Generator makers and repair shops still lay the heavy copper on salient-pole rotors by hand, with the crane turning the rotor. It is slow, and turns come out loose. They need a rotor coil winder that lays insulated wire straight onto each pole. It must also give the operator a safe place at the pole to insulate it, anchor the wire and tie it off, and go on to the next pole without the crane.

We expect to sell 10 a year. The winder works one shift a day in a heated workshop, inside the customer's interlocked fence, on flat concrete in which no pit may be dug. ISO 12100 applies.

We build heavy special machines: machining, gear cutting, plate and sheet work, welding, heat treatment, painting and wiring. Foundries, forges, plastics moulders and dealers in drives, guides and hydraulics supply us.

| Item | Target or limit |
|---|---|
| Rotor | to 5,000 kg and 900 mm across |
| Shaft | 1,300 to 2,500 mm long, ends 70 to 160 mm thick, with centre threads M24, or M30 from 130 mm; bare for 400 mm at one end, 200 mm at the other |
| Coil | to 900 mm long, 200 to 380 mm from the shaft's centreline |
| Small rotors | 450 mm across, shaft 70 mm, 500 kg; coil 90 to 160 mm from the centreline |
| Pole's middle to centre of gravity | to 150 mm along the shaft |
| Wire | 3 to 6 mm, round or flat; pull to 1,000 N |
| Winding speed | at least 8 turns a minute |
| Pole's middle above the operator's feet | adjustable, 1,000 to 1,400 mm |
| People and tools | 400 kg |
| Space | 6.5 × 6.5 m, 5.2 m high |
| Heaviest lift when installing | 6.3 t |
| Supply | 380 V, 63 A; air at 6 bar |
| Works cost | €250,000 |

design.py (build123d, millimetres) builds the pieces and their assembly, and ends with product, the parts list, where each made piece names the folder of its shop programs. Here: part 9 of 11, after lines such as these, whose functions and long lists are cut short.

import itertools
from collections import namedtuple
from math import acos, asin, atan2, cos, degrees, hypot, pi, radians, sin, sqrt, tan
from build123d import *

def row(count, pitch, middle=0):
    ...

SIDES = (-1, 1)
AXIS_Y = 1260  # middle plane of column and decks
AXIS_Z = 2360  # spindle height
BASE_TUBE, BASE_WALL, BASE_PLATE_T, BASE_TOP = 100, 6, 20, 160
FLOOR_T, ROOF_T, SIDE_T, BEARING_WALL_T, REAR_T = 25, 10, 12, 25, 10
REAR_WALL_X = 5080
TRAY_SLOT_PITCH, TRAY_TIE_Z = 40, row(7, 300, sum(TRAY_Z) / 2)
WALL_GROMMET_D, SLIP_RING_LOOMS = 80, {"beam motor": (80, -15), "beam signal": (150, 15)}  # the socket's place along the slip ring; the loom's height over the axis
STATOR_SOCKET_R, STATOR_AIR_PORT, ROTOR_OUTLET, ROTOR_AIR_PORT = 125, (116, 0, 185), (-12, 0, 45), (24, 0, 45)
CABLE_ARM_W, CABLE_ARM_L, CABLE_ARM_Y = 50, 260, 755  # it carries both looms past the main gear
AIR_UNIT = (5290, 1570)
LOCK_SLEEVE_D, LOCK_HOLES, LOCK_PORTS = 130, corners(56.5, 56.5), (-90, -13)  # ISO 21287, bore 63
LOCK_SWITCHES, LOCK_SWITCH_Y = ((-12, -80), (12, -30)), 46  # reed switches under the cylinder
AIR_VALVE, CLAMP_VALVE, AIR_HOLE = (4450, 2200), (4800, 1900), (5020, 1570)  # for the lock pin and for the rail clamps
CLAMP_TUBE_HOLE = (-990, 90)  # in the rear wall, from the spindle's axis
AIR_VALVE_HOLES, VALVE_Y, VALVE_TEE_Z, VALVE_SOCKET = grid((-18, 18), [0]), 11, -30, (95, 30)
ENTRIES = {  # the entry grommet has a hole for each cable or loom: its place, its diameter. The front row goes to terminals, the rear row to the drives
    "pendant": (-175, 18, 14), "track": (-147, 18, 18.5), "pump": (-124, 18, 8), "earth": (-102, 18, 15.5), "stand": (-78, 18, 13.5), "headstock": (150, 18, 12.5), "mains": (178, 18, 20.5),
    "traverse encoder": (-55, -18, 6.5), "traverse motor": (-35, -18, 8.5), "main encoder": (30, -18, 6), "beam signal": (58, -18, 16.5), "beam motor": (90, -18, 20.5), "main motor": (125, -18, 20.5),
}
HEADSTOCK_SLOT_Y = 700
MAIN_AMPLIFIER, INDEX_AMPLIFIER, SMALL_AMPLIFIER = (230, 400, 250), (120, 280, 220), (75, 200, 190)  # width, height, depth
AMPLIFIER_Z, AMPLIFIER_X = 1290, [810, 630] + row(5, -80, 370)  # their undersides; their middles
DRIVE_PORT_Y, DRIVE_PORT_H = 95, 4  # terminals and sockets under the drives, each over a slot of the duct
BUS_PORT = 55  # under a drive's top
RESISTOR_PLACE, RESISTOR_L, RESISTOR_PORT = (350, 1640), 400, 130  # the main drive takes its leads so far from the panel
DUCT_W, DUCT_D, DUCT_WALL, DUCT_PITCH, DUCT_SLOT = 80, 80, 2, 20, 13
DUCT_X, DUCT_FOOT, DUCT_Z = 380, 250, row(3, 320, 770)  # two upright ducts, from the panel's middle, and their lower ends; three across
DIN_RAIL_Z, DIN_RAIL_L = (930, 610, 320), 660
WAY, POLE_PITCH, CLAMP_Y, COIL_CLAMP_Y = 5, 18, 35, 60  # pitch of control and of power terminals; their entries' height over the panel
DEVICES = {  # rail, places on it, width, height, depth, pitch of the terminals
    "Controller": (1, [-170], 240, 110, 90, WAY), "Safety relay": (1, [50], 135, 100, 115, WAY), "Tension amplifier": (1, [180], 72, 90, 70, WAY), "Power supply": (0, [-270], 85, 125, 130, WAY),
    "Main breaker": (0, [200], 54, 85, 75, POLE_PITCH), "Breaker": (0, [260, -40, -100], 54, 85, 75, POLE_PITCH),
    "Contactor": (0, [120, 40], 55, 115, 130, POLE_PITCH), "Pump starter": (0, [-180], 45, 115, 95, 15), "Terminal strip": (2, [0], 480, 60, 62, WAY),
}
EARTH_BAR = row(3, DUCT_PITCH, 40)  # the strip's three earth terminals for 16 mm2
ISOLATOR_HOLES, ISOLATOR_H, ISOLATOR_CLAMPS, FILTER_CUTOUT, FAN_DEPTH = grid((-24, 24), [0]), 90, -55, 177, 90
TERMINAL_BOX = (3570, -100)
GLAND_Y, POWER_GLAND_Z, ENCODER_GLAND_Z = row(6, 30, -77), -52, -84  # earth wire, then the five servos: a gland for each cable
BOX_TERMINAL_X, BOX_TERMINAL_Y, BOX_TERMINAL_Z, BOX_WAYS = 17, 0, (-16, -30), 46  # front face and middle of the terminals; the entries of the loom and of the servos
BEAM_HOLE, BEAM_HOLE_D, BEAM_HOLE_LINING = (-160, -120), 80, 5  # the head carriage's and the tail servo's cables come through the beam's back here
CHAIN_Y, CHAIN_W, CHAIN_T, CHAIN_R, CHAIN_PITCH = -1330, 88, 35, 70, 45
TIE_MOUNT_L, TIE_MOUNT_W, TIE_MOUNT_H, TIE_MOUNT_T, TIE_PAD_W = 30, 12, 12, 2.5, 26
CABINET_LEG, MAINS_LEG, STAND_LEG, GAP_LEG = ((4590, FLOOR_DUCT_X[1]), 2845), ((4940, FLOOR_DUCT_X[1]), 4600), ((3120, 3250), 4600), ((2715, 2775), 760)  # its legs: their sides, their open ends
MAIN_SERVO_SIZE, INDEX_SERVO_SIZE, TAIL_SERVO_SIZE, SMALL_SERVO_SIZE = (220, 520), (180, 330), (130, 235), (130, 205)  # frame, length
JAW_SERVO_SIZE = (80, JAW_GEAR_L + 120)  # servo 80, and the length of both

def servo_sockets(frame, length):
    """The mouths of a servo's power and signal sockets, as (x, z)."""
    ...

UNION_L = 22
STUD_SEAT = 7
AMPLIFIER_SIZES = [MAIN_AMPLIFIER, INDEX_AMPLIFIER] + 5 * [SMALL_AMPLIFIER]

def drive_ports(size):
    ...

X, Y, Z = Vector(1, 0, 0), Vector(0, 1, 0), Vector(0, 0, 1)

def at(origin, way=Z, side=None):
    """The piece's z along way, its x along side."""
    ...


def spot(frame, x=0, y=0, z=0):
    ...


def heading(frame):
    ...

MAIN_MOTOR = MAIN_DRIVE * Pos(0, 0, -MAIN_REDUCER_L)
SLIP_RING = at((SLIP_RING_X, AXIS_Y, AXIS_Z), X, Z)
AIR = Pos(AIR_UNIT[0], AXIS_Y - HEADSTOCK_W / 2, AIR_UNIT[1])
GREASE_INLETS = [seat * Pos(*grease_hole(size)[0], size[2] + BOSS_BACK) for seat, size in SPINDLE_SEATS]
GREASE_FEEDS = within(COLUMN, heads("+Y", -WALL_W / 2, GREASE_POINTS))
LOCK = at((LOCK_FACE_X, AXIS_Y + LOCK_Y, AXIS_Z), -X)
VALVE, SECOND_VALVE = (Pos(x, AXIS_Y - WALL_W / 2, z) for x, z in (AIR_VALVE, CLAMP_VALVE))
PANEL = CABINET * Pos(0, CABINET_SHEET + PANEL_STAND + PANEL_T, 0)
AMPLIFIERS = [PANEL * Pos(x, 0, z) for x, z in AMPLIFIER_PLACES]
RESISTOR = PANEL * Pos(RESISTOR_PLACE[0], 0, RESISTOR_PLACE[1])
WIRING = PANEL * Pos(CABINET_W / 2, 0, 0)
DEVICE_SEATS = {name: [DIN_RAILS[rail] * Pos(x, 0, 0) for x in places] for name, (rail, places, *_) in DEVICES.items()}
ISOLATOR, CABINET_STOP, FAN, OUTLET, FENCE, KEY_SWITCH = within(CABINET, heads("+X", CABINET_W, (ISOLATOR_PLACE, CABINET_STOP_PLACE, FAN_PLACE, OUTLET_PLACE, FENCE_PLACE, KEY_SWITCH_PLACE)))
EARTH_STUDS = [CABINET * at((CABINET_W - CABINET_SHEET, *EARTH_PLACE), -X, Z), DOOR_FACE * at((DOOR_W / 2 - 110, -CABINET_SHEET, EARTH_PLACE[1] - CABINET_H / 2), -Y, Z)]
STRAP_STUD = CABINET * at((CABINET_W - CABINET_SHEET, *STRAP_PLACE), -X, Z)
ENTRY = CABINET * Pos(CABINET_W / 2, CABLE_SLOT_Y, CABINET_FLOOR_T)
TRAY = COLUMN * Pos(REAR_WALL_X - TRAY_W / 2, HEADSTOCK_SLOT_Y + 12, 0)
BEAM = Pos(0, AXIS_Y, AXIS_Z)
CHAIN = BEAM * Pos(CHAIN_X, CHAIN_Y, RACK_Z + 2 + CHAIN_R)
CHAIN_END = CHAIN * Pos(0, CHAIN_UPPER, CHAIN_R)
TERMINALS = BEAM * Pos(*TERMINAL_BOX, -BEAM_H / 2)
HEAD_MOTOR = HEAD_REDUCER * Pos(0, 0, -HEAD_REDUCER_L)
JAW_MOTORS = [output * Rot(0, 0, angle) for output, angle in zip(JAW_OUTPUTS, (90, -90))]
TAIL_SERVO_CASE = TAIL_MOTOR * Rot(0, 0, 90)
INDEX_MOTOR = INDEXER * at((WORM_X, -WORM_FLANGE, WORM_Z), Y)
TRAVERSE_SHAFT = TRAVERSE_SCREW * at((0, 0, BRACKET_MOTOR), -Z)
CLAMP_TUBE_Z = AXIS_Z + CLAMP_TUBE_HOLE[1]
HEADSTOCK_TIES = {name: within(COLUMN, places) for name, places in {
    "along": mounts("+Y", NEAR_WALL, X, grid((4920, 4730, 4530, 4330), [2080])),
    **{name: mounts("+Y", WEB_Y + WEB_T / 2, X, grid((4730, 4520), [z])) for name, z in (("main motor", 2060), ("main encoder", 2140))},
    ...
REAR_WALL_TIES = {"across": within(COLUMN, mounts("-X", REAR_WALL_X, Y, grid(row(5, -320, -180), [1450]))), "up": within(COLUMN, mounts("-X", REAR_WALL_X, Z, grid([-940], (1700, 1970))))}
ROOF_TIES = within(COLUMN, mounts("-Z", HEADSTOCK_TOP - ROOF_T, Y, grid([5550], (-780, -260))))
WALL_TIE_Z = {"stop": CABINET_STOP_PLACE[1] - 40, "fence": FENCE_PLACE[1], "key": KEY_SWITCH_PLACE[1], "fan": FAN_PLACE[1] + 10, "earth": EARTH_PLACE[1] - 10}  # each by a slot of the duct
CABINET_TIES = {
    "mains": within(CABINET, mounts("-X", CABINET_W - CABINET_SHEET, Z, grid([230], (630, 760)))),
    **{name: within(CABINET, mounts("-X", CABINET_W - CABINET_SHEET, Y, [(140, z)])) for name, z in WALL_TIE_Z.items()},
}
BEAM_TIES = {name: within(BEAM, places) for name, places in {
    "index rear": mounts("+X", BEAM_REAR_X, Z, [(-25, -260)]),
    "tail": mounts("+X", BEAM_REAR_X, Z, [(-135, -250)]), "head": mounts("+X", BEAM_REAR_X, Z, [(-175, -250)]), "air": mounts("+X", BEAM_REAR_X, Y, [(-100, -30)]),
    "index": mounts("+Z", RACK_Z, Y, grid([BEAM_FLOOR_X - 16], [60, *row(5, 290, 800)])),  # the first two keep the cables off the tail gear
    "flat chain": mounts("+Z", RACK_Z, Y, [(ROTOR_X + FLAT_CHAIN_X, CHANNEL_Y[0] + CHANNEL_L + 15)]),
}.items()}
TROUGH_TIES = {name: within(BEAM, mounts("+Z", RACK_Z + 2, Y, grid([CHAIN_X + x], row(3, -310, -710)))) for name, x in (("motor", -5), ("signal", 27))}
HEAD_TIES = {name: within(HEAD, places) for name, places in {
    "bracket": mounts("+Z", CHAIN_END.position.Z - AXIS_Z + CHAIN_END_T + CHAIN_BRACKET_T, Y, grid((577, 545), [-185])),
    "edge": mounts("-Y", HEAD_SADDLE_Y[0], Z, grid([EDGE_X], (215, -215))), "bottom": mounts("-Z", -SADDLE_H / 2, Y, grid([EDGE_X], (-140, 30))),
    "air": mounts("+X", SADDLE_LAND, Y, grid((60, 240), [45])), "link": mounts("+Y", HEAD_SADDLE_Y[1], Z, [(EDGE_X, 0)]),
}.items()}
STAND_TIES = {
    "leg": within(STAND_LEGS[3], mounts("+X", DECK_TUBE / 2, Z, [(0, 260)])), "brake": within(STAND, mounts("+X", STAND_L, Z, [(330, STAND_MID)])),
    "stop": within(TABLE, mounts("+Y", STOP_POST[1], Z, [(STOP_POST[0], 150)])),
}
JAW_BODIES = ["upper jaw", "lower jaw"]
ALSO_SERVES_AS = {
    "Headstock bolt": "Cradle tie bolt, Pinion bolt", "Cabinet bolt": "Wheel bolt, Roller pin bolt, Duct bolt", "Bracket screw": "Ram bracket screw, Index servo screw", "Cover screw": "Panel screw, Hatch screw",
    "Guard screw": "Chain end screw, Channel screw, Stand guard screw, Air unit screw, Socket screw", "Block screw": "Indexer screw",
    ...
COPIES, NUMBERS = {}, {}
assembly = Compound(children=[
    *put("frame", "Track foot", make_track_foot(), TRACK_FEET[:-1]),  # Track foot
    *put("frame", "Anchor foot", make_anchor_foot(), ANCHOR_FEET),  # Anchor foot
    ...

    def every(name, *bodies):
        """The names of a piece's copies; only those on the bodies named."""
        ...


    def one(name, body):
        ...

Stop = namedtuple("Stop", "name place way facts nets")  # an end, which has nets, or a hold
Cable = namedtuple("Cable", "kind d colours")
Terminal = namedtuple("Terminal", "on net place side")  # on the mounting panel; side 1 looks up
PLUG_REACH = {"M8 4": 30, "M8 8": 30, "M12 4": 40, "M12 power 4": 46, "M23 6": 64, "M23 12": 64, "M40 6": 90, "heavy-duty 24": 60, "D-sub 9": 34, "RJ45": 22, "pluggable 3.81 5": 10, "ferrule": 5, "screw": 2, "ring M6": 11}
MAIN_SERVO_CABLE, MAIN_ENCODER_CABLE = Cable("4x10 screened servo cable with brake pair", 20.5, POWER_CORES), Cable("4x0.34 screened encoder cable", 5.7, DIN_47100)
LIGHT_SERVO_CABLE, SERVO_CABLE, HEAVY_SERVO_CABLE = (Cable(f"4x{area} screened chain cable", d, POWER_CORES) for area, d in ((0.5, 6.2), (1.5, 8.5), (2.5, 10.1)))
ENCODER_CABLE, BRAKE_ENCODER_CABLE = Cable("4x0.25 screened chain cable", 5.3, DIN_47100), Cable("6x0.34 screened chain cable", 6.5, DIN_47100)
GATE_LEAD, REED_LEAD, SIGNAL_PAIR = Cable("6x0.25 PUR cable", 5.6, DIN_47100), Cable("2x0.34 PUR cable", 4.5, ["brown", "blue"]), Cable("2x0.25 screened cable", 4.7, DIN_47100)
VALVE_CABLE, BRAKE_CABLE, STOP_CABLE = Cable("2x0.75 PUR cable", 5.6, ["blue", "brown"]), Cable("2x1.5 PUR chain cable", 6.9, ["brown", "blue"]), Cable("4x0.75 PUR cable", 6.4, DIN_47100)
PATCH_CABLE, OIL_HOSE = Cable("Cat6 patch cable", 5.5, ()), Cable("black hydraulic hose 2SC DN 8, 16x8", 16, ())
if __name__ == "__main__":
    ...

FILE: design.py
    AIR_TUBE, THIN_AIR_TUBE, GREASE_TUBE = Cable("PU hose 8x5.5", 8, ()), Cable("PU hose 6x4", 6, ()), Cable("PA grease hose 6x3", 6, ())
    DRESSED, DUCTED, CHAINED = {"dressed": True}, {"in": None}, {"chain": True}
    TIED, BRAIDED, WRAPPED, IN_CONDUIT = ({"cover": cover} for cover in ("ties", "braid", "spiral", "conduit 17"))

    # The servos, in the order of their drives: motor, its frame and size, motor cable and amps, encoder cable
    SERVO_AXES = {
        "spindle": ("Main servo case-1", MAIN_MOTOR, MAIN_SERVO_SIZE, MAIN_SERVO_CABLE, 30, MAIN_ENCODER_CABLE),
        "index": ("Index servo case-1", INDEX_MOTOR, INDEX_SERVO_SIZE, HEAVY_SERVO_CABLE, 10, ENCODER_CABLE),
        "head": ("Small servo case-2", HEAD_MOTOR, SMALL_SERVO_SIZE, LIGHT_SERVO_CABLE, 3, BRAKE_ENCODER_CABLE),
        **{body: (f"Jaw servo case-{i}", motor, JAW_SERVO_SIZE, LIGHT_SERVO_CABLE, 3, ENCODER_CABLE) for i, (body, motor) in enumerate(zip(JAW_BODIES, JAW_MOTORS), 1)},
        "tail": ("Tail servo case-1", TAIL_SERVO_CASE, TAIL_SERVO_SIZE, SERVO_CABLE, 4.5, BRAKE_ENCODER_CABLE),
        "traverse": ("Small servo case-1", TRAVERSE_SHAFT, SMALL_SERVO_SIZE, SERVO_CABLE, 3, BRAKE_ENCODER_CABLE),
    }
    DRIVES = dict(zip(SERVO_AXES, zip(every("Main drive") + every("Index drive") + every("Small drive"), AMPLIFIERS, AMPLIFIER_SIZES)))
    BEAM_AXES, HEAD_AXES, BRAKED = ["upper jaw", "head", "lower jaw", "tail", "index"], ["upper jaw", "head", "lower jaw"], ["spindle", "head", "tail", "traverse"]  # the first in the order of their glands
    SERVO_PLUGS = {80: ("M12 power 4", "M12 4"), 130: ("M23 6", "M23 12"), 180: ("M23 6", "M23 12"), 220: ("M40 6", "M23 12")}
    PLUG_KINDS = ("motor", "encoder")

    # Nets. What follows a stroke only tells the wires of one net apart
    OIL_VALVES, AIR_VALVES, BUTTON_NETS = ["forward", "back", "raise", "lower"], ["lock", "clamp"], [f"{name} button" for name in ("reset", "start", "up", "down")]

    def phases(stage):
        return [f"L{i} {stage}" for i in (1, 2, 3)]

    def channels(*names):
        return [f"{name} {channel}" for channel in "AB" for name in names]

    def supply(channel, user):
        return [f"24V {channel}/{user}", f"0V/{user}"]

    def servo_nets(axis, kind):
        """The main servo's brake goes with its motor cable, the others' with the encoder cable."""
        brake = [f"{axis} brake {pole}" for pole in "+-"] * (axis in BRAKED and (kind == "motor") == (axis == "spindle"))
        return ([f"{axis} {phase}" for phase in "UVW"] + [f"PE/{axis} motor"] if kind == "motor" else [f"{axis} encoder {pin}" for pin in ("12V", "0V", "data +", "data -")]) + brake

    def valve_nets(name):
        return [None, None, f"0V/{name}", f"{name} valve"]  # IEC 61076-2-101: the coil lies on pins 3 and 4

    def sensor_nets(name, *outputs):
        return [f"24V field/{name}", outputs[1] if outputs[1:] else None, f"0V/{name}", outputs[0]]

    def used(*groups):
        return [net for group in groups for net in group if net]

    SERIAL, TENSION_SET, POWDER_NETS, PUMP_NETS = ["RS485 +", "RS485 -"], ["tension set", "tension set 0V"], ["powder brake +", "powder brake -"], [f"pump {phase}" for phase in "UVW"]
    REQUESTS, VALVE_FEEDS = ([f"{name} {what}" for name in OIL_VALVES + AIR_VALVES] for what in ("request", "valve"))
    SCREEN_NETS, FOOT_NETS = supply("logic", "pendant") + ["PE/pendant"] + SERIAL, ["24V field/foot", "foot switch"]
    PENDANT_NETS = SCREEN_NETS + channels("stop 2", "stop 3") + BUTTON_NETS + ["24V field/pendant", "foot switch"] + channels("gates")
    GATE_NETS = [supply("field", "near gate") + channels("near gate"), supply("field", "far gate") + [f"{net}/far gate" for net in channels("near gate")] + channels("gates")]
    SENSOR_NETS = {"lift": sensor_nets("lift", *channels("lift")), "zone": sensor_nets("zone", *channels("zone")), **{name: sensor_nets(name, name) for name in ("deck back", "deck forward")}}
    REED_NETS = [[f"24V field/{name}", name] for name in ("lock out", "lock in")]
    STAND_STOP_NETS = channels("stop 3", "stop 4")
    FIELD_NETS = {  # on the terminal strip: the middle of the group, its nets
        "pendant": (-182.5, PENDANT_NETS), "track": (-75, used(*map(valve_nets, OIL_VALVES), *SENSOR_NETS.values())), "pump": (0, PUMP_NETS + ["PE/pump"]),
        "stand": (85, STAND_STOP_NETS + POWDER_NETS), "headstock": (130, used(*map(valve_nets, AIR_VALVES), *REED_NETS)),
    }
    PANEL_EARTHS = [f"PE/{user}" for user in [*list(SERVO_AXES)[1:], "supply"]]
    WALL_NETS = {"Stop button-2": channels("stop 1", "stop 2"), "Fence socket-1": channels("fence out", "fence in"), "Key switch-1": ["key out", "key in"], "Filter fan-1": supply("field", "fan")}
    SUPPLY_NETS = supply("logic", "panel") + supply("drives", "drives") + supply("outputs", "outputs") + supply("tension", "tension") + supply("field", "strip")

    def amps(net):
        loads = {"24V outputs": 8, "0V/outputs": 8, "drives": 4, "tension set": 0.01, "tension": 3.5, "powder": 3, "lock valve": 0.1, "clamp valve": 0.1, "0V/lock": 0.1, "0V/clamp": 0.1,
                 **{word: 1.3 for name in OIL_VALVES for word in (f"{name} valve", f"0V/{name}")}, "spindle brake": 1.5, "brake": 0.6, "/panel": 1.5, "/strip": 1, "/fan": 0.5, "coil": 0.3, "logic/pendant": 0.4, "0V/pendant": 0.5, "encoder": 0.1}
        return 0 if net.startswith("PE") else next((load for word, load in loads.items() if word in net), 0.02)

    def rail_terminals(name, side, nets, copy=1, middle=0, pitch=None, height=CLAMP_Y):
        rail, places, _, size, _, own_pitch = DEVICES[name]
        return [Terminal(f"{name}-{copy}", net, Vector(x, height, DIN_RAIL_Z[rail] + side * size / 2), side) for x, net in zip(row(len(nets), pitch or own_pitch, places[copy - 1] + middle), nets) if net]

    def drive_port(axis, port):
        copy, seat, size = DRIVES[axis]
        return copy, WIRING.inverse() * seat * Pos(drive_ports(size)[port][0], DRIVE_PORT_Y, -size[1] / 2 - DRIVE_PORT_H)

    def drive_terminals(axis, port, nets, step):
        copy, place = drive_port(axis, port)
        return [Terminal(copy, net, place.position + step * i, -1) for i, net in zip(row(len(nets), 1), nets) if net]

    POWER_TERMINALS = [
        *rail_terminals("Main breaker", -1, phases("isolated")), *rail_terminals("Main breaker", 1, phases("fused")),
        *[terminal for copy, upper, lower in ((1, "fused", "supply"), (2, "switched", "index"), (3, "switched", "small"))
          for terminal in rail_terminals("Breaker", 1, phases(upper), copy) + rail_terminals("Breaker", -1, phases(lower), copy)],
        *[terminal for copy, upper in ((1, "fused"), (2, "switched")) for terminal in rail_terminals("Contactor", 1, phases(upper), copy) + rail_terminals("Contactor", -1, phases("between"), copy)],
        *rail_terminals("Power supply", 1, phases("supply") + ["PE/supply"]), *rail_terminals("Pump starter", 1, phases("small")), *rail_terminals("Pump starter", -1, PUMP_NETS),
        *drive_terminals("spindle", "mains", phases("switched") + ["PE/spindle"], DUCT_PITCH * X),
        *[terminal for axis in list(SERVO_AXES)[1:] for terminal in drive_terminals(axis, "mains", phases("index" if axis == "index" else "small") + [f"PE/{axis}"], 7.5 * Y)],
        *rail_terminals("Terminal strip", 1, PUMP_NETS + [None]), *rail_terminals("Terminal strip", 1, PANEL_EARTHS, middle=167.5),
        *rail_terminals("Terminal strip", 1, ["PE/mains", "PE/spindle", "PE/cabinet"], middle=EARTH_BAR[1], pitch=DUCT_PITCH),
    ]
    CONTROL_TERMINALS = [
        *rail_terminals("Power supply", -1, SUPPLY_NETS + WALL_NETS["Filter fan-1"]), *rail_terminals("Pump starter", -1, ["pump coil", "0V/outputs", "24V logic/panel", "pump tripped"], pitch=WAY, height=COIL_CLAMP_Y),
        *[terminal for i in (1, 2) for terminal in rail_terminals("Contactor", -1, [f"coil {i}", "0V/outputs", f"mirror {i}", f"mirror {i + 1}"], i, pitch=WAY, height=COIL_CLAMP_Y)],
        *[terminal for axis in SERVO_AXES for terminal in drive_terminals(
            axis, "control", supply("drives", "drives") + channels("beam torque" if axis in BEAM_AXES else "fence torque") + [f"{axis} brake feed" if axis in BRAKED else None], WAY * Y)],
        *rail_terminals("Controller", 1, supply("logic", "panel") + ["pump coil", "pump tripped"], middle=10),
        *rail_terminals("Controller", -1, SERIAL + [None] * 2 + BUTTON_NETS + ["foot switch", *channels("lift"), "deck back", "deck forward", "lock out", "lock in", None] + REQUESTS + ["reset", "ready"] + TENSION_SET + [None] * 2, middle=10),
        *rail_terminals("Safety relay", 1, supply("outputs", "outputs") + ["coil 1", "coil 2"] + channels("beam torque", "fence torque") + [f"{axis} brake feed" for axis in BRAKED]
                        + ["24V logic/panel", None, "mirror 1", "mirror 3"] + WALL_NETS["Fence socket-1"] + channels("stop 1") + WALL_NETS["Key switch-1"]),
        *rail_terminals("Safety relay", -1, REQUESTS + ["reset", "ready"] + VALVE_FEEDS + channels("stop 4", "gates", "zone"), middle=-10),
        *rail_terminals("Tension amplifier", 1, supply("tension", "tension")), *rail_terminals("Tension amplifier", -1, TENSION_SET + [None] * 4 + POWDER_NETS, middle=-10),
        *[terminal for name in ("pendant", "track", "stand", "headstock") for terminal in rail_terminals("Terminal strip", 1, FIELD_NETS[name][1], middle=FIELD_NETS[name][0])],
        *rail_terminals("Terminal strip", 1, supply("field", "strip") + ["24V logic/panel", "0V/outputs"], middle=220),  # bridges take these on to the field cables' ways
    ]

    # Ends, holds, and the runs between them. A route lists stops, with the corners and the manner of each run between its two stops
    MOUNTS = {tuple(spot(shape.location)): copy for name in ALSO_SERVES_AS["Tie mount"].split(", ") for copy, _, shape in COPIES[name]}
    DUCTS = [(copy, shape.bounding_box()) for name in ("Cross duct", "Upright duct", "Floor duct") for copy, _, shape in COPIES[name]]
    WORLD = Pos(0, 0, 0)

    def figures(vector, digits=2):
        return [round(v, digits) + 0.0 for v in vector]

    def via(frame, *places):
        return [(frame * Pos(*place)).position for place in places]

    def bundle(*cables):
        sizes = sorted(cable.d for cable in cables)
        return max(1.2 * hypot(*sizes), sum(sizes[-2:])) if sizes[1:] else sizes[0]

    def end(name, on, by, frame, nets=(), pitch=None, **more):
        """The frame's z is the way out, and its x the row of pins."""
        out, pins = frame.z_axis.direction, {"pins": {str(i): spot(frame, x) for i, x in enumerate(row(len(nets), pitch), 1)}} if pitch else {}
        facts = {"on": on, "by": by, "at": spot(frame), "out": heading(frame), "row": figures(frame.x_axis.direction, 4), **pins, **more}
        return Stop(name, frame.position + out * PLUG_REACH.get(by, 0), out, facts, list(nets))

    def lug(name, stud, frame, out, net):
        return end(name, stud, "ring M6", at(spot(frame, z=STUD_SEAT), out, frame.z_axis.direction), [net])

    def hold(place, along, **facts):
        return Stop(None, Vector(place), along, {**facts, "at": figures(place)}, None)

    def ties(places, d, beside=0, **more):
        """Cable ties on these mounts, round a bundle of that size."""
        return [hold(spot(mount, beside, 0, TIE_MOUNT_H + d / 2), mount.y_axis.direction, tie=MOUNTS[tuple(spot(mount))], **more) for mount in places]

    def covered(cover, route):
        return [part for item in route[:-1] for part in ([item, cover] if isinstance(item, Stop) else [item])] + route[-1:]

    def lead_out(stop, toward):
        """Where a run that leaves a stop turns toward the next place, unless that lies ahead."""
        chord = toward - stop.place
        way = stop.way if "out" in stop.facts or chord.dot(stop.way) > 0 else -stop.way
        return [stop.place + way * 0.3 * chord.length] * (way.get_angle(chord) > 8)

    def bent(places, radius):
        """The points of a way whose corners are rounded, and its length."""
        chords = [b - a for a, b in zip(places, places[1:])]
        halves = [0] + [radians(a.get_angle(b)) / 2 for a, b in zip(chords, chords[1:])] + [0]
        points, length = [], sum(chord.length for chord in chords)
        for i, half in enumerate(halves):
            if half > 0.005:
                before, after = chords[i - 1].normalized(), chords[i].normalized()
                r = min(radius, *[chords[k].length / (tan(halves[k]) + tan(halves[k + 1])) for k in (i - 1, i)])
                points += [places[i] - before * r * tan(half), places[i] + (after - before).normalized() * r * (1 / cos(half) - 1), places[i] + after * r * tan(half)]
                length -= 2 * r * (tan(half) - half)
        return [p for p, last in zip(points, places[:1] + points) if min((p - last).length, (p - places[-1]).length) > 3], length

    def by_hand(places, single_wires):
        """How a run lies that is laid along its corners: in its duct or, if of single wires and short or in the open, as it is dressed."""
        way = Polyline(*places)
        found = [copy for copy, box in DUCTS if min(*(way @ 0.5 - box.min), *(box.max - way @ 0.5)) > 0]
        return DRESSED if single_wires and (way.length < 300 or not found) else {"in": found[0]}

    def cable(kind, first, second, load=None):
        """It has a core for each net that its two ends share."""
        nets = [net for net in second.nets if net and net in first.nets]
        cores = [[net.split("/")[0], str(first.nets.index(net) + 1), str(second.nets.index(net) + 1), colour, load if load and i < 3 else amps(net)] for i, (net, colour) in enumerate(zip(nets, kind.colours))]
        return {"kind": kind.kind, "d": kind.d, "from": first.name, "to": second.name, **({"cores": cores} if cores else {})}

    def wires(ends, gauge):
        """Each net is looped from end to end, row by row, so that no terminal takes more than two wires, in a twin ferrule."""
        pins = {}
        for stop in sorted(ends, key=lambda stop: figures(stop.place, 0)[::-1]):
            for i, net in enumerate(stop.nets, 1):
                pins.setdefault(net, []).append(f"{stop.name}.{i}")
        return [[net.split("/")[0], a, b, *gauge(net)] for net, chain in pins.items() if net for a, b in zip(chain, chain[1:])]

    def harness(name, after, routes, cables=(), gauge=None, radius=60, cores=(), begun=None):
        """With a gauge it is of single wires, which are dressed by hand. If it is begun at an earlier step, what names no step is plugged and tied when it is finished."""
        names, ends, holds, runs = {}, {}, {}, []
        for route in routes:
            marks = [i for i, item in enumerate(route) if isinstance(item, Stop)]
            for i, k in zip(marks, marks[1:]):
                a, *between, b = route[i:k + 1]
                for stop in (a, b):
                    key = names.setdefault(str(stop.facts), stop.name or f"{'tie' if 'tie' in stop.facts else 'grip' if 'by' in stop.facts else 'fork'} {len(holds) + 1}")
                    if stop.name:
                        ends[key] = stop
                    else:
                        holds.setdefault(key, {**stop.facts, "along": figures(stop.way, 4)})
                corners = [item for item in between if isinstance(item, Vector)]
                manner = {key: value for item in between if isinstance(item, dict) for key, value in item.items()} or (DUCTED if gauge else {})
                places = [a.place, *lead_out(a, (corners or [b.place])[0]), *corners, *lead_out(b, (corners or [a.place])[-1]), b.place]
                points, length = bent(places, manner.pop("radius") if "radius" in manner else radius)
                first, second = names[str(a.facts)], names[str(b.facts)]
                if "chain" in manner:
                    holds[first]["along"] = holds[second]["along"] = figures((places[1] - places[0]).normalized(), 4)
                if "in" in manner or "dressed" in manner:
                    runs.append({"via": [first, *map(figures, places[1:-1]), second], **(by_hand(places, gauge) if "in" in manner else manner)})
                else:
                    cut = round(1.001 * length + manner.pop("slack", 0), 1)
                    runs.append({"via": [first, cut, *map(figures, points), second], **manner})
        finish = {"after": after} if begun else {}
        return {"name": name, "after": begun or after, "ends": {key: finish | stop.facts for key, stop in ends.items()},
                "holds": {key: facts if key.startswith("fork") else finish | facts for key, facts in holds.items()}, "runs": runs,
                "wires": wires(ends.values(), gauge) if gauge else list(cores), "cables": list(cables)}

    def lone(name, after, kind, route, load=None, radius=60):
        return harness(name, after, [route], [cable(kind, route[0], route[-1], load)], radius=radius)

    def strung(branches, way, lead, manner=DUCTED):
        """Branches leave a straight trunk one after another, each at its first corner. The first route is the trunk, still open at its start."""
        *others, last = sorted(branches, key=lambda branch: branch[0].dot(way))
        forks = [hold(branch[0] - way * lead, way) for branch in others]
        trunk = [item for fork in {str(fork.facts): fork for fork in forks}.values() for item in (manner, fork)][1:]
        return [trunk + last] + [[fork, *branch] for fork, branch in zip(forks, others)]

    # In the cabinet each loom keeps a lane: the upright duct's x, its height over the panel, and its offset in the cross ducts
    LANES = {"power": (DUCT_X, 18, 0), "control": (-DUCT_X, 57, 16), "wall": (DUCT_X + 26, 38, 26), "motor": (DUCT_X - 2, 50, -10), "encoder": (-DUCT_X, 66, -14), "main motor": (DUCT_X + 24, 62, 0), "signal": (-DUCT_X - 22, 40, -24)}

    def on_panel(*places):
        return via(WIRING, *places)

    def ferrules(name, terminals):
        middle = sum((terminal.place for terminal in terminals), Vector()) / len(terminals)
        pins = {str(i): spot(WIRING, *terminal.place) for i, terminal in enumerate(terminals, 1)}
        return end(name, terminals[0].on, "ferrule", WIRING * at(middle, terminals[0].side * Z), [terminal.net for terminal in terminals], pins=pins)

    def next_duct(terminal):
        return min((z for z in DUCT_Z if (z - terminal.place.Z) * terminal.side > 0), key=lambda z: abs(z - terminal.place.Z))

    def taps(terminals, lane, also=()):
        """The wires of each four ways go through the slot before them into the next duct: branches, by the duct's height."""
        _, height, offset = LANES[lane]
        nets, groups, found = [terminal.net for terminal in terminals] + list(also), {}, {}
        for terminal in terminals:
            if nets.count(terminal.net) > 1:
                groups.setdefault((terminal.on, terminal.side, DUCT_PITCH * round(terminal.place.X / DUCT_PITCH)), []).append(terminal)
        for (on, side, slot), group in groups.items():
            z, stop = next_duct(group[0]), ferrules(f"{on} {'top' if side > 0 else 'bottom'} {slot} {lane}", group)
            found.setdefault(z, []).append([*on_panel((slot, height, z + offset), (slot, height, z - side * (DUCT_W / 2 + 6))), stop])
        return found

    def panel_tree(terminals, lane, lead, outward=()):
        """A loom in one upright duct and in the cross ducts; outward branches leave the upright duct itself."""
        x, height, offset = LANES[lane]
        arms, routes = list(outward), []
        for z, branches in taps(terminals, lane, used(*[branch[-1].nets for branch in outward])).items():
            trunk, *others = strung(branches, X if x < 0 else -X, lead)
            arms.append(on_panel((x, height, z + offset)) + [DUCTED] * bool(others) + trunk)
            routes += others
        top, *lower = sorted(arms, key=lambda arm: -arm[0].Z)
        trunk, *others = strung(lower, -Z, lead + 10)
        return [top[::-1] + trunk] + others + routes

    def power_gauge(net):
        stage = net.split()[-1]
        area = 16 if stage in ("isolated", "fused", "between", "switched", "PE/mains", "PE/spindle", "PE/cabinet") else 2.5
        return (f"{area} mm2 green-yellow", 0) if net.startswith("PE") else (f"{area} mm2 black", {"supply": 1, "index": 10, "small": 10}.get(stage, 3.5 if area < 16 else 40))

    def control_gauge(net):
        return f"{1.5 if amps(net) > 2 else 0.75} mm2 blue", amps(net)

    def entry(name):
        x, y, _ = ENTRIES[name]
        return hold(spot(ENTRY, x, y), Z, by="Entry grommet-1")

    def entry_corner(name, z):
        return Vector(*spot(ENTRY, *ENTRIES[name][:2])[:2], z)

    def from_strip(name):
        """A field loom's ferrules under the terminal strip, and its way to the entry."""
        middle, nets = FIELD_NETS[name]
        return [ferrules("terminal strip", rail_terminals("Terminal strip", -1, nets, middle=middle)), *on_panel((middle, CLAMP_Y, 180)), entry_corner(name, BASE_TOP + 120), entry(name)]

    def along_floor(name, y, *places, z=12):
        """From the entry, under the base into the floor duct's lane at y."""
        drop = entry_corner(name, z)
        return [DUCTED, drop, Vector(drop.X, y, z), *[Vector(*place, z) for place in places]]

    def up_tray(name, x, d, first=0, last=None):
        """From the entry, under the base and up the tray's lane at x."""
        held = [hold(spot(TRAY, x, -d / 2, z), Z, tie="Cable tray-1") for z in TRAY_TIE_Z[first:last]]
        drop = entry_corner(name, 20)
        return [drop, Vector(drop.X, held[0].place.Y, drop.Z), *held]

    def drive_plug(axis, kind):
        copy, place = drive_port(axis, kind)
        nets, frame = servo_nets(axis, kind), WIRING * place * at((0, 0, 0), -Z, X if (axis, kind) == ("spindle", "motor") else Y)
        return end(f"{axis} drive", copy, "ferrule", frame, nets, 12 if axis == "spindle" else 7.5) if kind == "motor" else end(f"{axis} drive", copy, "D-sub 9", frame, nets, fitted_in_place=True, keyed="marked by axis")

    def servo_plug(axis, kind):
        copy, frame, size, *_ = SERVO_AXES[axis]
        i = PLUG_KINDS.index(kind)
        x, z = servo_sockets(*size)[i]
        return end(f"{axis} {kind} plug", copy, SERVO_PLUGS[size[0]][i], frame * at((x, 0, z), X), servo_nets(axis, kind), keyed="by its insert, and marked by axis")

    def servo_kind(axis, kind):
        return SERVO_AXES[axis][3 if kind == "motor" else 5]

    def servo_cable(axis, kind, first, second):
        """Only that servo's cores, though the ends carry more."""
        own = second._replace(nets=[net if net in servo_nets(axis, kind) else None for net in second.nets])
        return cable(servo_kind(axis, kind), first, own, SERVO_AXES[axis][4] if kind == "motor" else None)

    def ahead(stop, distance):
        return stop.place + stop.way * distance

    TRAY_LANES = dict(zip(("main encoder", "beam signal", "beam motor", "main motor", "headstock"), row(5, TRAY_SLOT_PITCH)))
    FLOOR_LANES = {"pendant": 2905, "track": 2925, "pump": 2943, "earth": 2958, "stand": 2975, "traverse encoder": 2992, "traverse motor": 3015}
    STAND_LANES = dict(zip(("earth", "stand", "traverse encoder", "traverse motor"), row(4, 25, sum(STAND_LEG[0]) / 2)))

    def to_stand(name, d, beside):
        """Through the floor duct, and up to the tie on the wire stand's leg."""
        leg, = ties(STAND_TIES["leg"], d, beside)
        return [*along_floor(name, FLOOR_LANES[name], (STAND_LANES[name], FLOOR_LANES[name]), (STAND_LANES[name], leg.place.Y - 120)), Vector(leg.place.X, leg.place.Y, 70), leg]


    def to_main_servo(name, kind):
        d, plug = servo_kind("spindle", kind).d, servo_plug("spindle", kind)
        up, over = up_tray(name, TRAY_LANES[name], d, last=5), ties(HEADSTOCK_TIES[name], d)
        lane, web = up[-1].place, over[0].place
        return [*up, Vector(lane.X, lane.Y, web.Z - 280), Vector(lane.X, web.Y, web.Z), *over, Vector(plug.place.X, web.Y + 30, web.Z), Vector(plug.place.X, web.Y + 30, plug.place.Z), plug]

    def to_slip_ring(name, kind):
        d, (along, z) = bundle(*[servo_kind(axis, kind) for axis in BEAM_AXES]), SLIP_RING_LOOMS[name]
        plug = end("slip ring", "Slip ring stator-1", "heavy-duty 24", SLIP_RING * at((0, -STATOR_SOCKET_R, along), -Y, X), used(*[servo_nets(axis, kind) for axis in BEAM_AXES]), amps=16, mm2=2.5, keyed="coding pins", fitted_in_place=True)
        up, arm = up_tray(name, TRAY_LANES[name], d), BEAM * Pos(REAR_WALL_X + BEARING_WALL_T + CABLE_ARM_L - 70, CABLE_ARM_Y - d / 2, 0.8 * z)
        return [TIED, *covered(TIED, [*up, Vector(up[-1].place.X, up[-1].place.Y, AXIS_Z + z), hold(spot(BEAM, REAR_WALL_X + BEARING_WALL_T / 2, HEADSTOCK_SLOT_Y, z), X, by="Wall grommet-1"),
                                      hold(arm.position, X, tie="Cable arm-1"), Vector(plug.place.X, arm.position.Y, arm.position.Z), plug])]

    def drive_cables(kind, beam, traverse, beside, foot_corners):
        """From the drives, down one upright duct, to the slip ring, the traverse servo and, for the encoders, the main servo."""
        x, height, offset = LANES[kind]
        plugs = {axis: drive_plug(axis, kind) for axis in SERVO_AXES if (axis, kind) != ("spindle", "motor")}
        lead, rises = (120, [offset]) if kind == "motor" else (70, [offset, 75])
        branches = [[*on_panel(*[(plug.place.X - WIRING.position.X, height, DUCT_Z[2] + rise) for rise in rises]), plug] for plug in plugs.values()]
        trunk, *routes = strung(branches, X if x < 0 else -X, lead)
        foot = hold(spot(WIRING, x, height, DUCT_FOOT + 20), Z)
        stand = [*to_stand(traverse, servo_kind("traverse", kind).d, beside), servo_plug("traverse", kind)]
        fields = {beam: to_slip_ring(beam, kind), traverse: stand, **({"main encoder": to_main_servo("main encoder", kind)} if kind == "encoder" else {})}
        for name, field in fields.items():
            across, z = foot_corners[name]
            routes.append([foot, *[TIED] * (name == beam), *on_panel((x, height, z), (across, 80, z)), entry_corner(name, BASE_TOP + z), entry(name), *field])
        far = {"traverse": traverse, "spindle": "main encoder"}
        cables = [servo_cable(axis, kind, plug, fields[far.get(axis, beam)][-1]) for axis, plug in plugs.items()]
        return harness(f"{kind.title()} cables", WIRED_LAST, [[foot, DUCTED, *on_panel((x, height, DUCT_Z[2] + offset)), *trunk], *routes], cables, radius=70)

    def along_wall(lane, name, d):
        """Out of the upright duct, to a tie on the side wall."""
        (held,), (out,) = ties(CABINET_TIES[name], d), on_panel((*LANES[lane][:2], WALL_TIE_Z[name]))
        return [out, Vector(held.place.X, out.Y, out.Z), held]

    def cabinet_harnesses():
        after = every("Isolator screw")[-1]
        x, height, _ = LANES["power"]
        isolator = end("isolator top", "Isolator-1", "ferrule", ISOLATOR * at((0, ISOLATOR_H / 2, ISOLATOR_CLAMPS), Y), phases("isolated") + ["PE/mains"], POLE_PITCH)
        over = ahead(isolator, 90)
        to_isolator = [*on_panel((x, height, over.Z - BASE_TOP)), Vector(over.X, WIRING.position.Y + height + 60, over.Z), over, isolator]
        to_stud = [*along_wall("power", "earth", 7.5), lug("cabinet stud", "Earth stud-1", EARTH_STUDS[0], -Y, "PE/cabinet")]
        yield harness("Cabinet power", after, panel_tree(POWER_TERMINALS, "power", 25, [to_isolator, to_stud]), gauge=power_gauge, radius=25)

        apart = used(*WALL_NETS.values(), SERIAL, TENSION_SET)
        yield harness("Cabinet control", after, panel_tree([terminal for terminal in CONTROL_TERMINALS if terminal.net not in apart], "control", 10), gauge=control_gauge, radius=10)

        outward = []
        for (copy, nets), frame, depth, name in zip(WALL_NETS.items(), (CABINET_STOP, FENCE, KEY_SWITCH, FAN), (40, 30, 40, FAN_DEPTH), WALL_TIE_Z):
            stop, way = end(copy, copy, "screw", frame * at((0, 0, -depth), -Z), nets, WAY), along_wall("wall", name, 6)
            turn_in, turn_out = ahead(stop, 25), ahead(way[-1], 25)
            outward.append([*way, turn_out, Vector(turn_in.X, turn_out.Y, turn_out.Z), turn_in, stop])
        yield harness("Cabinet wall", after, panel_tree([terminal for terminal in CONTROL_TERMINALS if terminal.net in used(*WALL_NETS.values())], "wall", 10, outward), gauge=control_gauge, radius=10)

        x, height, offset = LANES["signal"]
        for name, nets in (("Screen line", SERIAL), ("Tension line", TENSION_SET)):
            a, b = (ferrules(on, [terminal for terminal in CONTROL_TERMINALS if terminal.net in nets and terminal.on == on]) for on in dict.fromkeys(terminal.on for terminal in CONTROL_TERMINALS if terminal.net in nets))
            slots = [DUCT_PITCH * round((stop.place.X - WIRING.position.X) / DUCT_PITCH) for stop in (a, b)]
            yield lone(name, after, SIGNAL_PAIR, [a, *on_panel(*[(slot, height, DUCT_Z[0] + offset * (nets is TENSION_SET)) for slot in slots]), b], radius=30)

        def bus_plug(axis, side):
            copy, seat, (_, size, depth) = DRIVES[axis]
            return end(f"{axis} drive", copy, "RJ45", seat * at((12 * side, depth - 9, size / 2 - BUS_PORT), Y), keyed="in and out")

        first = end("controller", "Controller-1", "RJ45", DEVICE_SEATS["Controller"][0] * at((-90, height, DEVICES["Controller"][3] / 2)))
        last, slot = bus_plug("traverse", -1), first.place.X - WIRING.position.X
        rise = last.place.Z - BASE_TOP
        yield lone("Drive bus", after, PATCH_CABLE, [first, *on_panel((slot, height, DUCT_Z[1]), (x, height, DUCT_Z[1]), (x, height, rise), (x, SMALL_AMPLIFIER[2] + 60, rise)), ahead(last, 47), last], radius=35)
        for i, (a, b) in enumerate(itertools.pairwise(SERVO_AXES), 1):
            a, b = bus_plug(a, -1), bus_plug(b, 1)
            yield lone(f"Bus link {i}", after, PATCH_CABLE, [a, ahead(a, 60), ahead(b, 60 + a.place.Y - b.place.Y), b], radius=45)

        nets = ["resistor +", "resistor -", "resistor hot 1", "resistor hot 2"]
        resistor = end("resistor", "Braking resistor-1", "lead", RESISTOR * at((RESISTOR_L / 2 - 17.5, 18, 0), X, Z), nets, 10)
        drive = end("spindle drive", "Main drive-1", "ferrule", PANEL * at((AMPLIFIER_X[0] - MAIN_AMPLIFIER[0] / 2, RESISTOR_PORT, RESISTOR_PLACE[1]), -X, Z), nets, 10)
        yield harness("Resistor leads", after, [[resistor, drive]], gauge=lambda net: ("0.75 mm2 white silicone", 0.02) if "hot" in net else ("6 mm2 black silicone", 5))

        strap, door = lug("cabinet", one("Strap stud", "frame"), STRAP_STUD, -Z, "PE"), lug("door", "Earth stud-2", EARTH_STUDS[1], Z, "PE")
        yield harness("Door earth", "@cabinet door", [[strap, *via(STRAP_STUD, (-90, 0, 30)), *via(EARTH_STUDS[1], (60, -30, 60)), {"slack": 130}, door]], cores=wires([strap, door], lambda net: ("6 mm2 green-yellow flex", 0)))

    def headstock_harnesses():
        ferrule, (x, height, _) = drive_plug("spindle", "motor"), LANES["main motor"]
        field = to_main_servo("main motor", "motor")
        inside = [DUCTED, *on_panel((x, height, DUCT_Z[2] + 70), (x, height, 135)), entry_corner("main motor", BASE_TOP + 135)]
        yield harness("Main motor cable", WIRED_LAST, [[ferrule, *inside, entry("main motor"), *field]], [servo_cable("spindle", "motor", ferrule, field[-1])], radius=130)
        yield drive_cables("motor", "beam motor", "traverse motor", -10, {"beam motor": (170, 100), "traverse motor": (60, 68)})
        yield drive_cables("encoder", "beam signal", "traverse encoder", -2, {"beam signal": (-80, 122), "main encoder": (-100, 100), "traverse encoder": (-160, 70)})

        # Air valves and the lock's reed switches
        d, start = ENTRIES["headstock"][2], from_strip("headstock")
        tray, across, up, along = up_tray("headstock", TRAY_LANES["headstock"], d, 1, 4), *(ties(places, d) for places in (*REAR_WALL_TIES.values(), HEADSTOCK_TIES["along"]))
        coils = [end(f"{name} valve", copy, "M12 4", frame * at((VALVE_SOCKET[0], VALVE_Y, VALVE_SOCKET[1]), X), valve_nets(name), keyed="marked") for name, copy, frame in zip(AIR_VALVES, every("Air valve"), (VALVE, SECOND_VALVE))]
        reeds = [end(nets[1], "Lock cylinder-1", "lead", LOCK * at((x, LOCK_SWITCH_Y, z), Y), nets) for (x, z), nets in zip(LOCK_SWITCHES, REED_NETS)]
        rear, side, (front,) = across[0].place, along[0].place, ties(HEADSTOCK_TIES["reeds"], bundle(REED_LEAD, REED_LEAD))
        routes = [
            covered(TIED, [*start, *tray, Vector(tray[-1].place.X, tray[-1].place.Y, rear.Z), *across, Vector(rear.X, up[0].place.Y, rear.Z), up[0]]),
            [*up, Vector(rear.X, up[0].place.Y, side.Z), Vector(rear.X - 60, side.Y, side.Z), *along],
            [up[0], ahead(up[0], 120), ahead(coils[1], 70), coils[1]], [along[1], Vector(coils[0].place.X + 85, side.Y, side.Z), ahead(coils[0], 60), coils[0]],
            [along[-1], Vector(front.place.X, side.Y, side.Z), Vector(front.place.X, front.place.Y, side.Z), front], *[[front, reed] for reed in reeds],
        ]
        yield harness("Headstock loom", WIRED_LAST, routes, [cable(VALVE_CABLE, start[0], coil) for coil in coils] + [cable(REED_LEAD, start[0], reed) for reed in reeds], radius=50)

        # Air: the unit feeds both valves; one works the lock pin, the other opens the rail clamps through the slip ring
        after = every("Air unit screw")[-1]

        def valve_port(i, x, z, way):
            return end(f"{AIR_VALVES[i]} valve {x}", f"Air valve-{i + 1}", "fitting", (VALVE, SECOND_VALVE)[i] * at((x, VALVE_Y, z), way))

        unit, feed = end("air unit", "Air unit-1", "fitting", AIR * at((-92, -44, 0), -X)), valve_port(1, 22, VALVE_TEE_Z, X)
        through = via(AIR * Pos(AIR_HOLE[0] - AIR_UNIT[0], 0, 0), (0, -44, 0), (0, 70, 0))
        yield lone("Air supply", after, AIR_TUBE, [unit, *through, *ties(HEADSTOCK_TIES["supply"], AIR_TUBE.d), ahead(feed, HEADSTOCK_TIES["supply"][0].position.X - feed.place.X), feed], radius=40)
        a, b = valve_port(1, -22, VALVE_TEE_Z, -X), valve_port(0, 22, VALVE_TEE_Z, X)
        yield lone("Air link", after, AIR_TUBE, [a, *via(SECOND_VALVE, (-110, 45, VALVE_TEE_Z)), *via(VALVE, (110, 45, CLAMP_VALVE[1] - AIR_VALVE[1] + VALVE_TEE_Z), (110, 45, VALVE_TEE_Z)), b], radius=40)
        for i, (side, z) in enumerate(zip(SIDES, LOCK_PORTS), 1):
            port, (held,), inlet = valve_port(0, 9 * side, 36, Z), ties(HEADSTOCK_TIES["lock"], AIR_TUBE.d, 5 * side), end("lock cylinder", "Lock cylinder-1", "fitting", LOCK * at((-55, 0, z), -X))
            yield lone(f"Lock air {i}", after, AIR_TUBE, [port, Vector(port.place.X, port.place.Y, held.place.Z), held, Vector(inlet.place.X, held.place.Y, held.place.Z), inlet])
        up, along, roof = (ties(places, THIN_AIR_TUBE.d) for places in (HEADSTOCK_TIES["clamp up"], HEADSTOCK_TIES["clamp along"], ROOF_TIES))
        stator = end("slip ring", "Slip ring stator-1", "fitting", SLIP_RING * at(STATOR_AIR_PORT, X))
        low, high, top = up[0].place, up[1].place, roof[0].place
        yield lone("Clamp air", after, THIN_AIR_TUBE, [
            valve_port(1, 9, 36, Z), *via(SECOND_VALVE, (9, 45, 180)), up[0], Vector(low.X, low.Y, CLAMP_TUBE_Z), along[0], *via(BEAM, *[(REAR_WALL_X + x, *CLAMP_TUBE_HOLE) for x in (-40, 65)]), along[1],
            Vector(high.X, high.Y, CLAMP_TUBE_Z), up[1], Vector(high.X, high.Y, top.Z), *roof, Vector(high.X, AXIS_Y, top.Z), hold((high.X, AXIS_Y, high.Z), Z, tie="Torque arm-1"), stator])

        for i, (feed, inlet) in enumerate(zip(GREASE_FEEDS, GREASE_INLETS)):
            *wall, web = ties(HEADSTOCK_TIES[f"grease {i}"], GREASE_TUBE.d)
            a, b = (end(name, f"Grease union-{n}", "fitting", frame * Pos(0, 0, UNION_L)) for name, n, frame in (("nipple", i + 3, feed), ("bearing", i + 1, inlet)))
            x, y, _ = wall[0].place
            yield lone(f"Grease tube {i + 1}", after, GREASE_TUBE, [a, ahead(a, 40), ahead(a, 40) + 90 * Z, *wall[:2], Vector(x, y + 35, 2080), Vector(x, y + 35, 2240), wall[2], Vector(x, y, web.place.Z), web,
                                                                 ahead(web, 50), Vector(web.place.X, AXIS_Y - 180, b.place.Z + 10), Vector((web.place.X + b.place.X) / 2, AXIS_Y, b.place.Z), b], radius=40)

    # On the beam: the terminal box's ways, from its near end
    BOX_NETS = ["PE/beam"] + used(*[servo_nets(axis, kind) for axis in BEAM_AXES for kind in PLUG_KINDS])
    GLAND_INSIDE, GLAND_GRIP = 36, 56  # from the box's middle: where the jackets end, and where the glands close

    def box_ferrules(name, nets, level):
        ways = row(BOX_WAYS, WAY, BOX_TERMINAL_Y)
        return end(name, "Terminal box-1", "ferrule", TERMINALS * at((BOX_TERMINAL_X, sum(ways[BOX_NETS.index(net)] for net in nets) / len(nets), BOX_TERMINAL_Z[level]), -X, Y), nets, WAY)

    def box_gland(y, z):
        return hold(spot(TERMINALS, GLAND_GRIP, y - TERMINAL_BOX[1], z), X, by="Terminal box-1")

    def jacket_end(name, nets, y, z):
        place = TERMINALS * at((GLAND_INSIDE, y - TERMINAL_BOX[1], z), -X)
        return Stop(name, place.position, -X, {"body": "beam", "by": "strip", "at": spot(place), "along": heading(place)}, list(nets))

    def core_gauge(net):
        """A stripped cable's own cores."""
        axis, kind = next((axis, kind) for axis in BEAM_AXES for kind in PLUG_KINDS if net in servo_nets(axis, kind))
        cable_kind, i = servo_kind(axis, kind), servo_nets(axis, kind).index(net)
        return f"{cable_kind.kind.split()[0].split('x')[1]} mm2 {cable_kind.colours[i]}", SERVO_AXES[axis][4] if kind == "motor" and i < 3 else amps(net)

    def from_box(axis, kind, held):
        """From a servo's terminals through its gland, and up behind the beam to a tie."""
        y, z, nets = GLAND_Y[1 + BEAM_AXES.index(axis)], POWER_GLAND_Z if kind == "motor" else ENCODER_GLAND_Z, servo_nets(axis, kind)
        terminals, gland = box_ferrules(f"{axis} {kind} ways", nets, 1), box_gland(y, z)
        back = ahead(terminals, 20 if kind == "motor" else 26)
        return [terminals, DRESSED, back, Vector(back.X, back.Y, gland.place.Z), jacket_end(f"{axis} {kind} jacket", nets, y, z), gland, Vector(held.place.X + 14 * (kind == "encoder"), gland.place.Y, gland.place.Z), held]

    def beam_harness(name, after, feeds, routes, plugs, radius, begun=None):
        """Feeds and plugs by (axis, kind)."""
        jackets = {key: next(stop for stop in feed[1:] if isinstance(stop, Stop)) for key, feed in feeds.items()}
        return harness(name, after, [*feeds.values(), *routes], [servo_cable(*key, jackets[key], plugs[key]) for key in feeds], radius=radius, begun=begun,
                       cores=wires([feed[0] for feed in feeds.values()] + list(jackets.values()), core_gauge))

    def through_chain(trough, x, d):
        """From the trough's ties into the chain's lane at x, and out at the moving end's comb."""
        comb = hold(spot(CHAIN_END, x, 44, -d / 2), Y, tie="Chain end-1", after="Chain end-1")
        return [*trough[::-1], CHAINED, {"radius": (comb.place.Z - trough[0].place.Z) / 2}, *[Vector(stop.place.X, CHAIN.position.Y - CHAIN_R + CHAIN_T / 2, stop.place.Z) for stop in (trough[0], comb)], comb]

    def head_harness(kind, after, side, lane, beside):
        """The head carriage's three motor cables, or its three encoder cables; they lie side by side on the same mounts."""
        d, i = bundle(*[servo_kind(axis, kind) for axis in HEAD_AXES]), PLUG_KINDS.index(kind)
        (rear,), trough = ties(BEAM_TIES["head"], d, 7 * side), ties(TROUGH_TIES[("motor", "signal")[i]], d, beside, after=TROUGH_TIED)[::-1]
        (bracket,), (upper, lower), bottom = ties(HEAD_TIES["bracket"][i:i + 1], d), ties(HEAD_TIES["edge"], d, 7 * side), ties(HEAD_TIES["bottom"], 6.5, 7 * side)
        plugs = {(axis, kind): servo_plug(axis, kind) for axis in HEAD_AXES}
        chain, hole = through_chain(trough, lane, d), AXIS_Z + BEAM_HOLE[1]
        apex, edge = chain[-1].place.Y + 55 + 25 * i, upper.place.Y
        routes = [[rear, Vector(rear.place.X, rear.place.Y, hole), Vector(trough[-1].place.X, rear.place.Y, hole - 15), *chain,
                   Vector(chain[-1].place.X, apex, chain[-1].place.Z), Vector(bracket.place.X, apex, bracket.place.Z), bracket]]
        for held, axis, way in ((upper, "upper jaw", 1), (lower, "lower jaw", -1)):
            plug = plugs[axis, kind]
            routes.append([bracket, Vector(bracket.place.X, edge - 10 + 14 * i, bracket.place.Z), Vector(held.place.X, edge, bracket.place.Z + way * 70), held,
                           Vector(held.place.X, edge, plug.place.Z), Vector(plug.place.X, edge - 12, plug.place.Z), plug])
        plug, under = plugs["head", kind], bottom[0].place
        routes.append([lower, Vector(lower.place.X, edge, under.Z), *bottom, Vector(under.X, ahead(plug, 70).Y, under.Z), ahead(plug, 80), plug])
        return beam_harness(f"Head {kind} cables", after, {key: from_box(*key, rear) for key in plugs}, routes, plugs, 45, TROUGH_TIED)
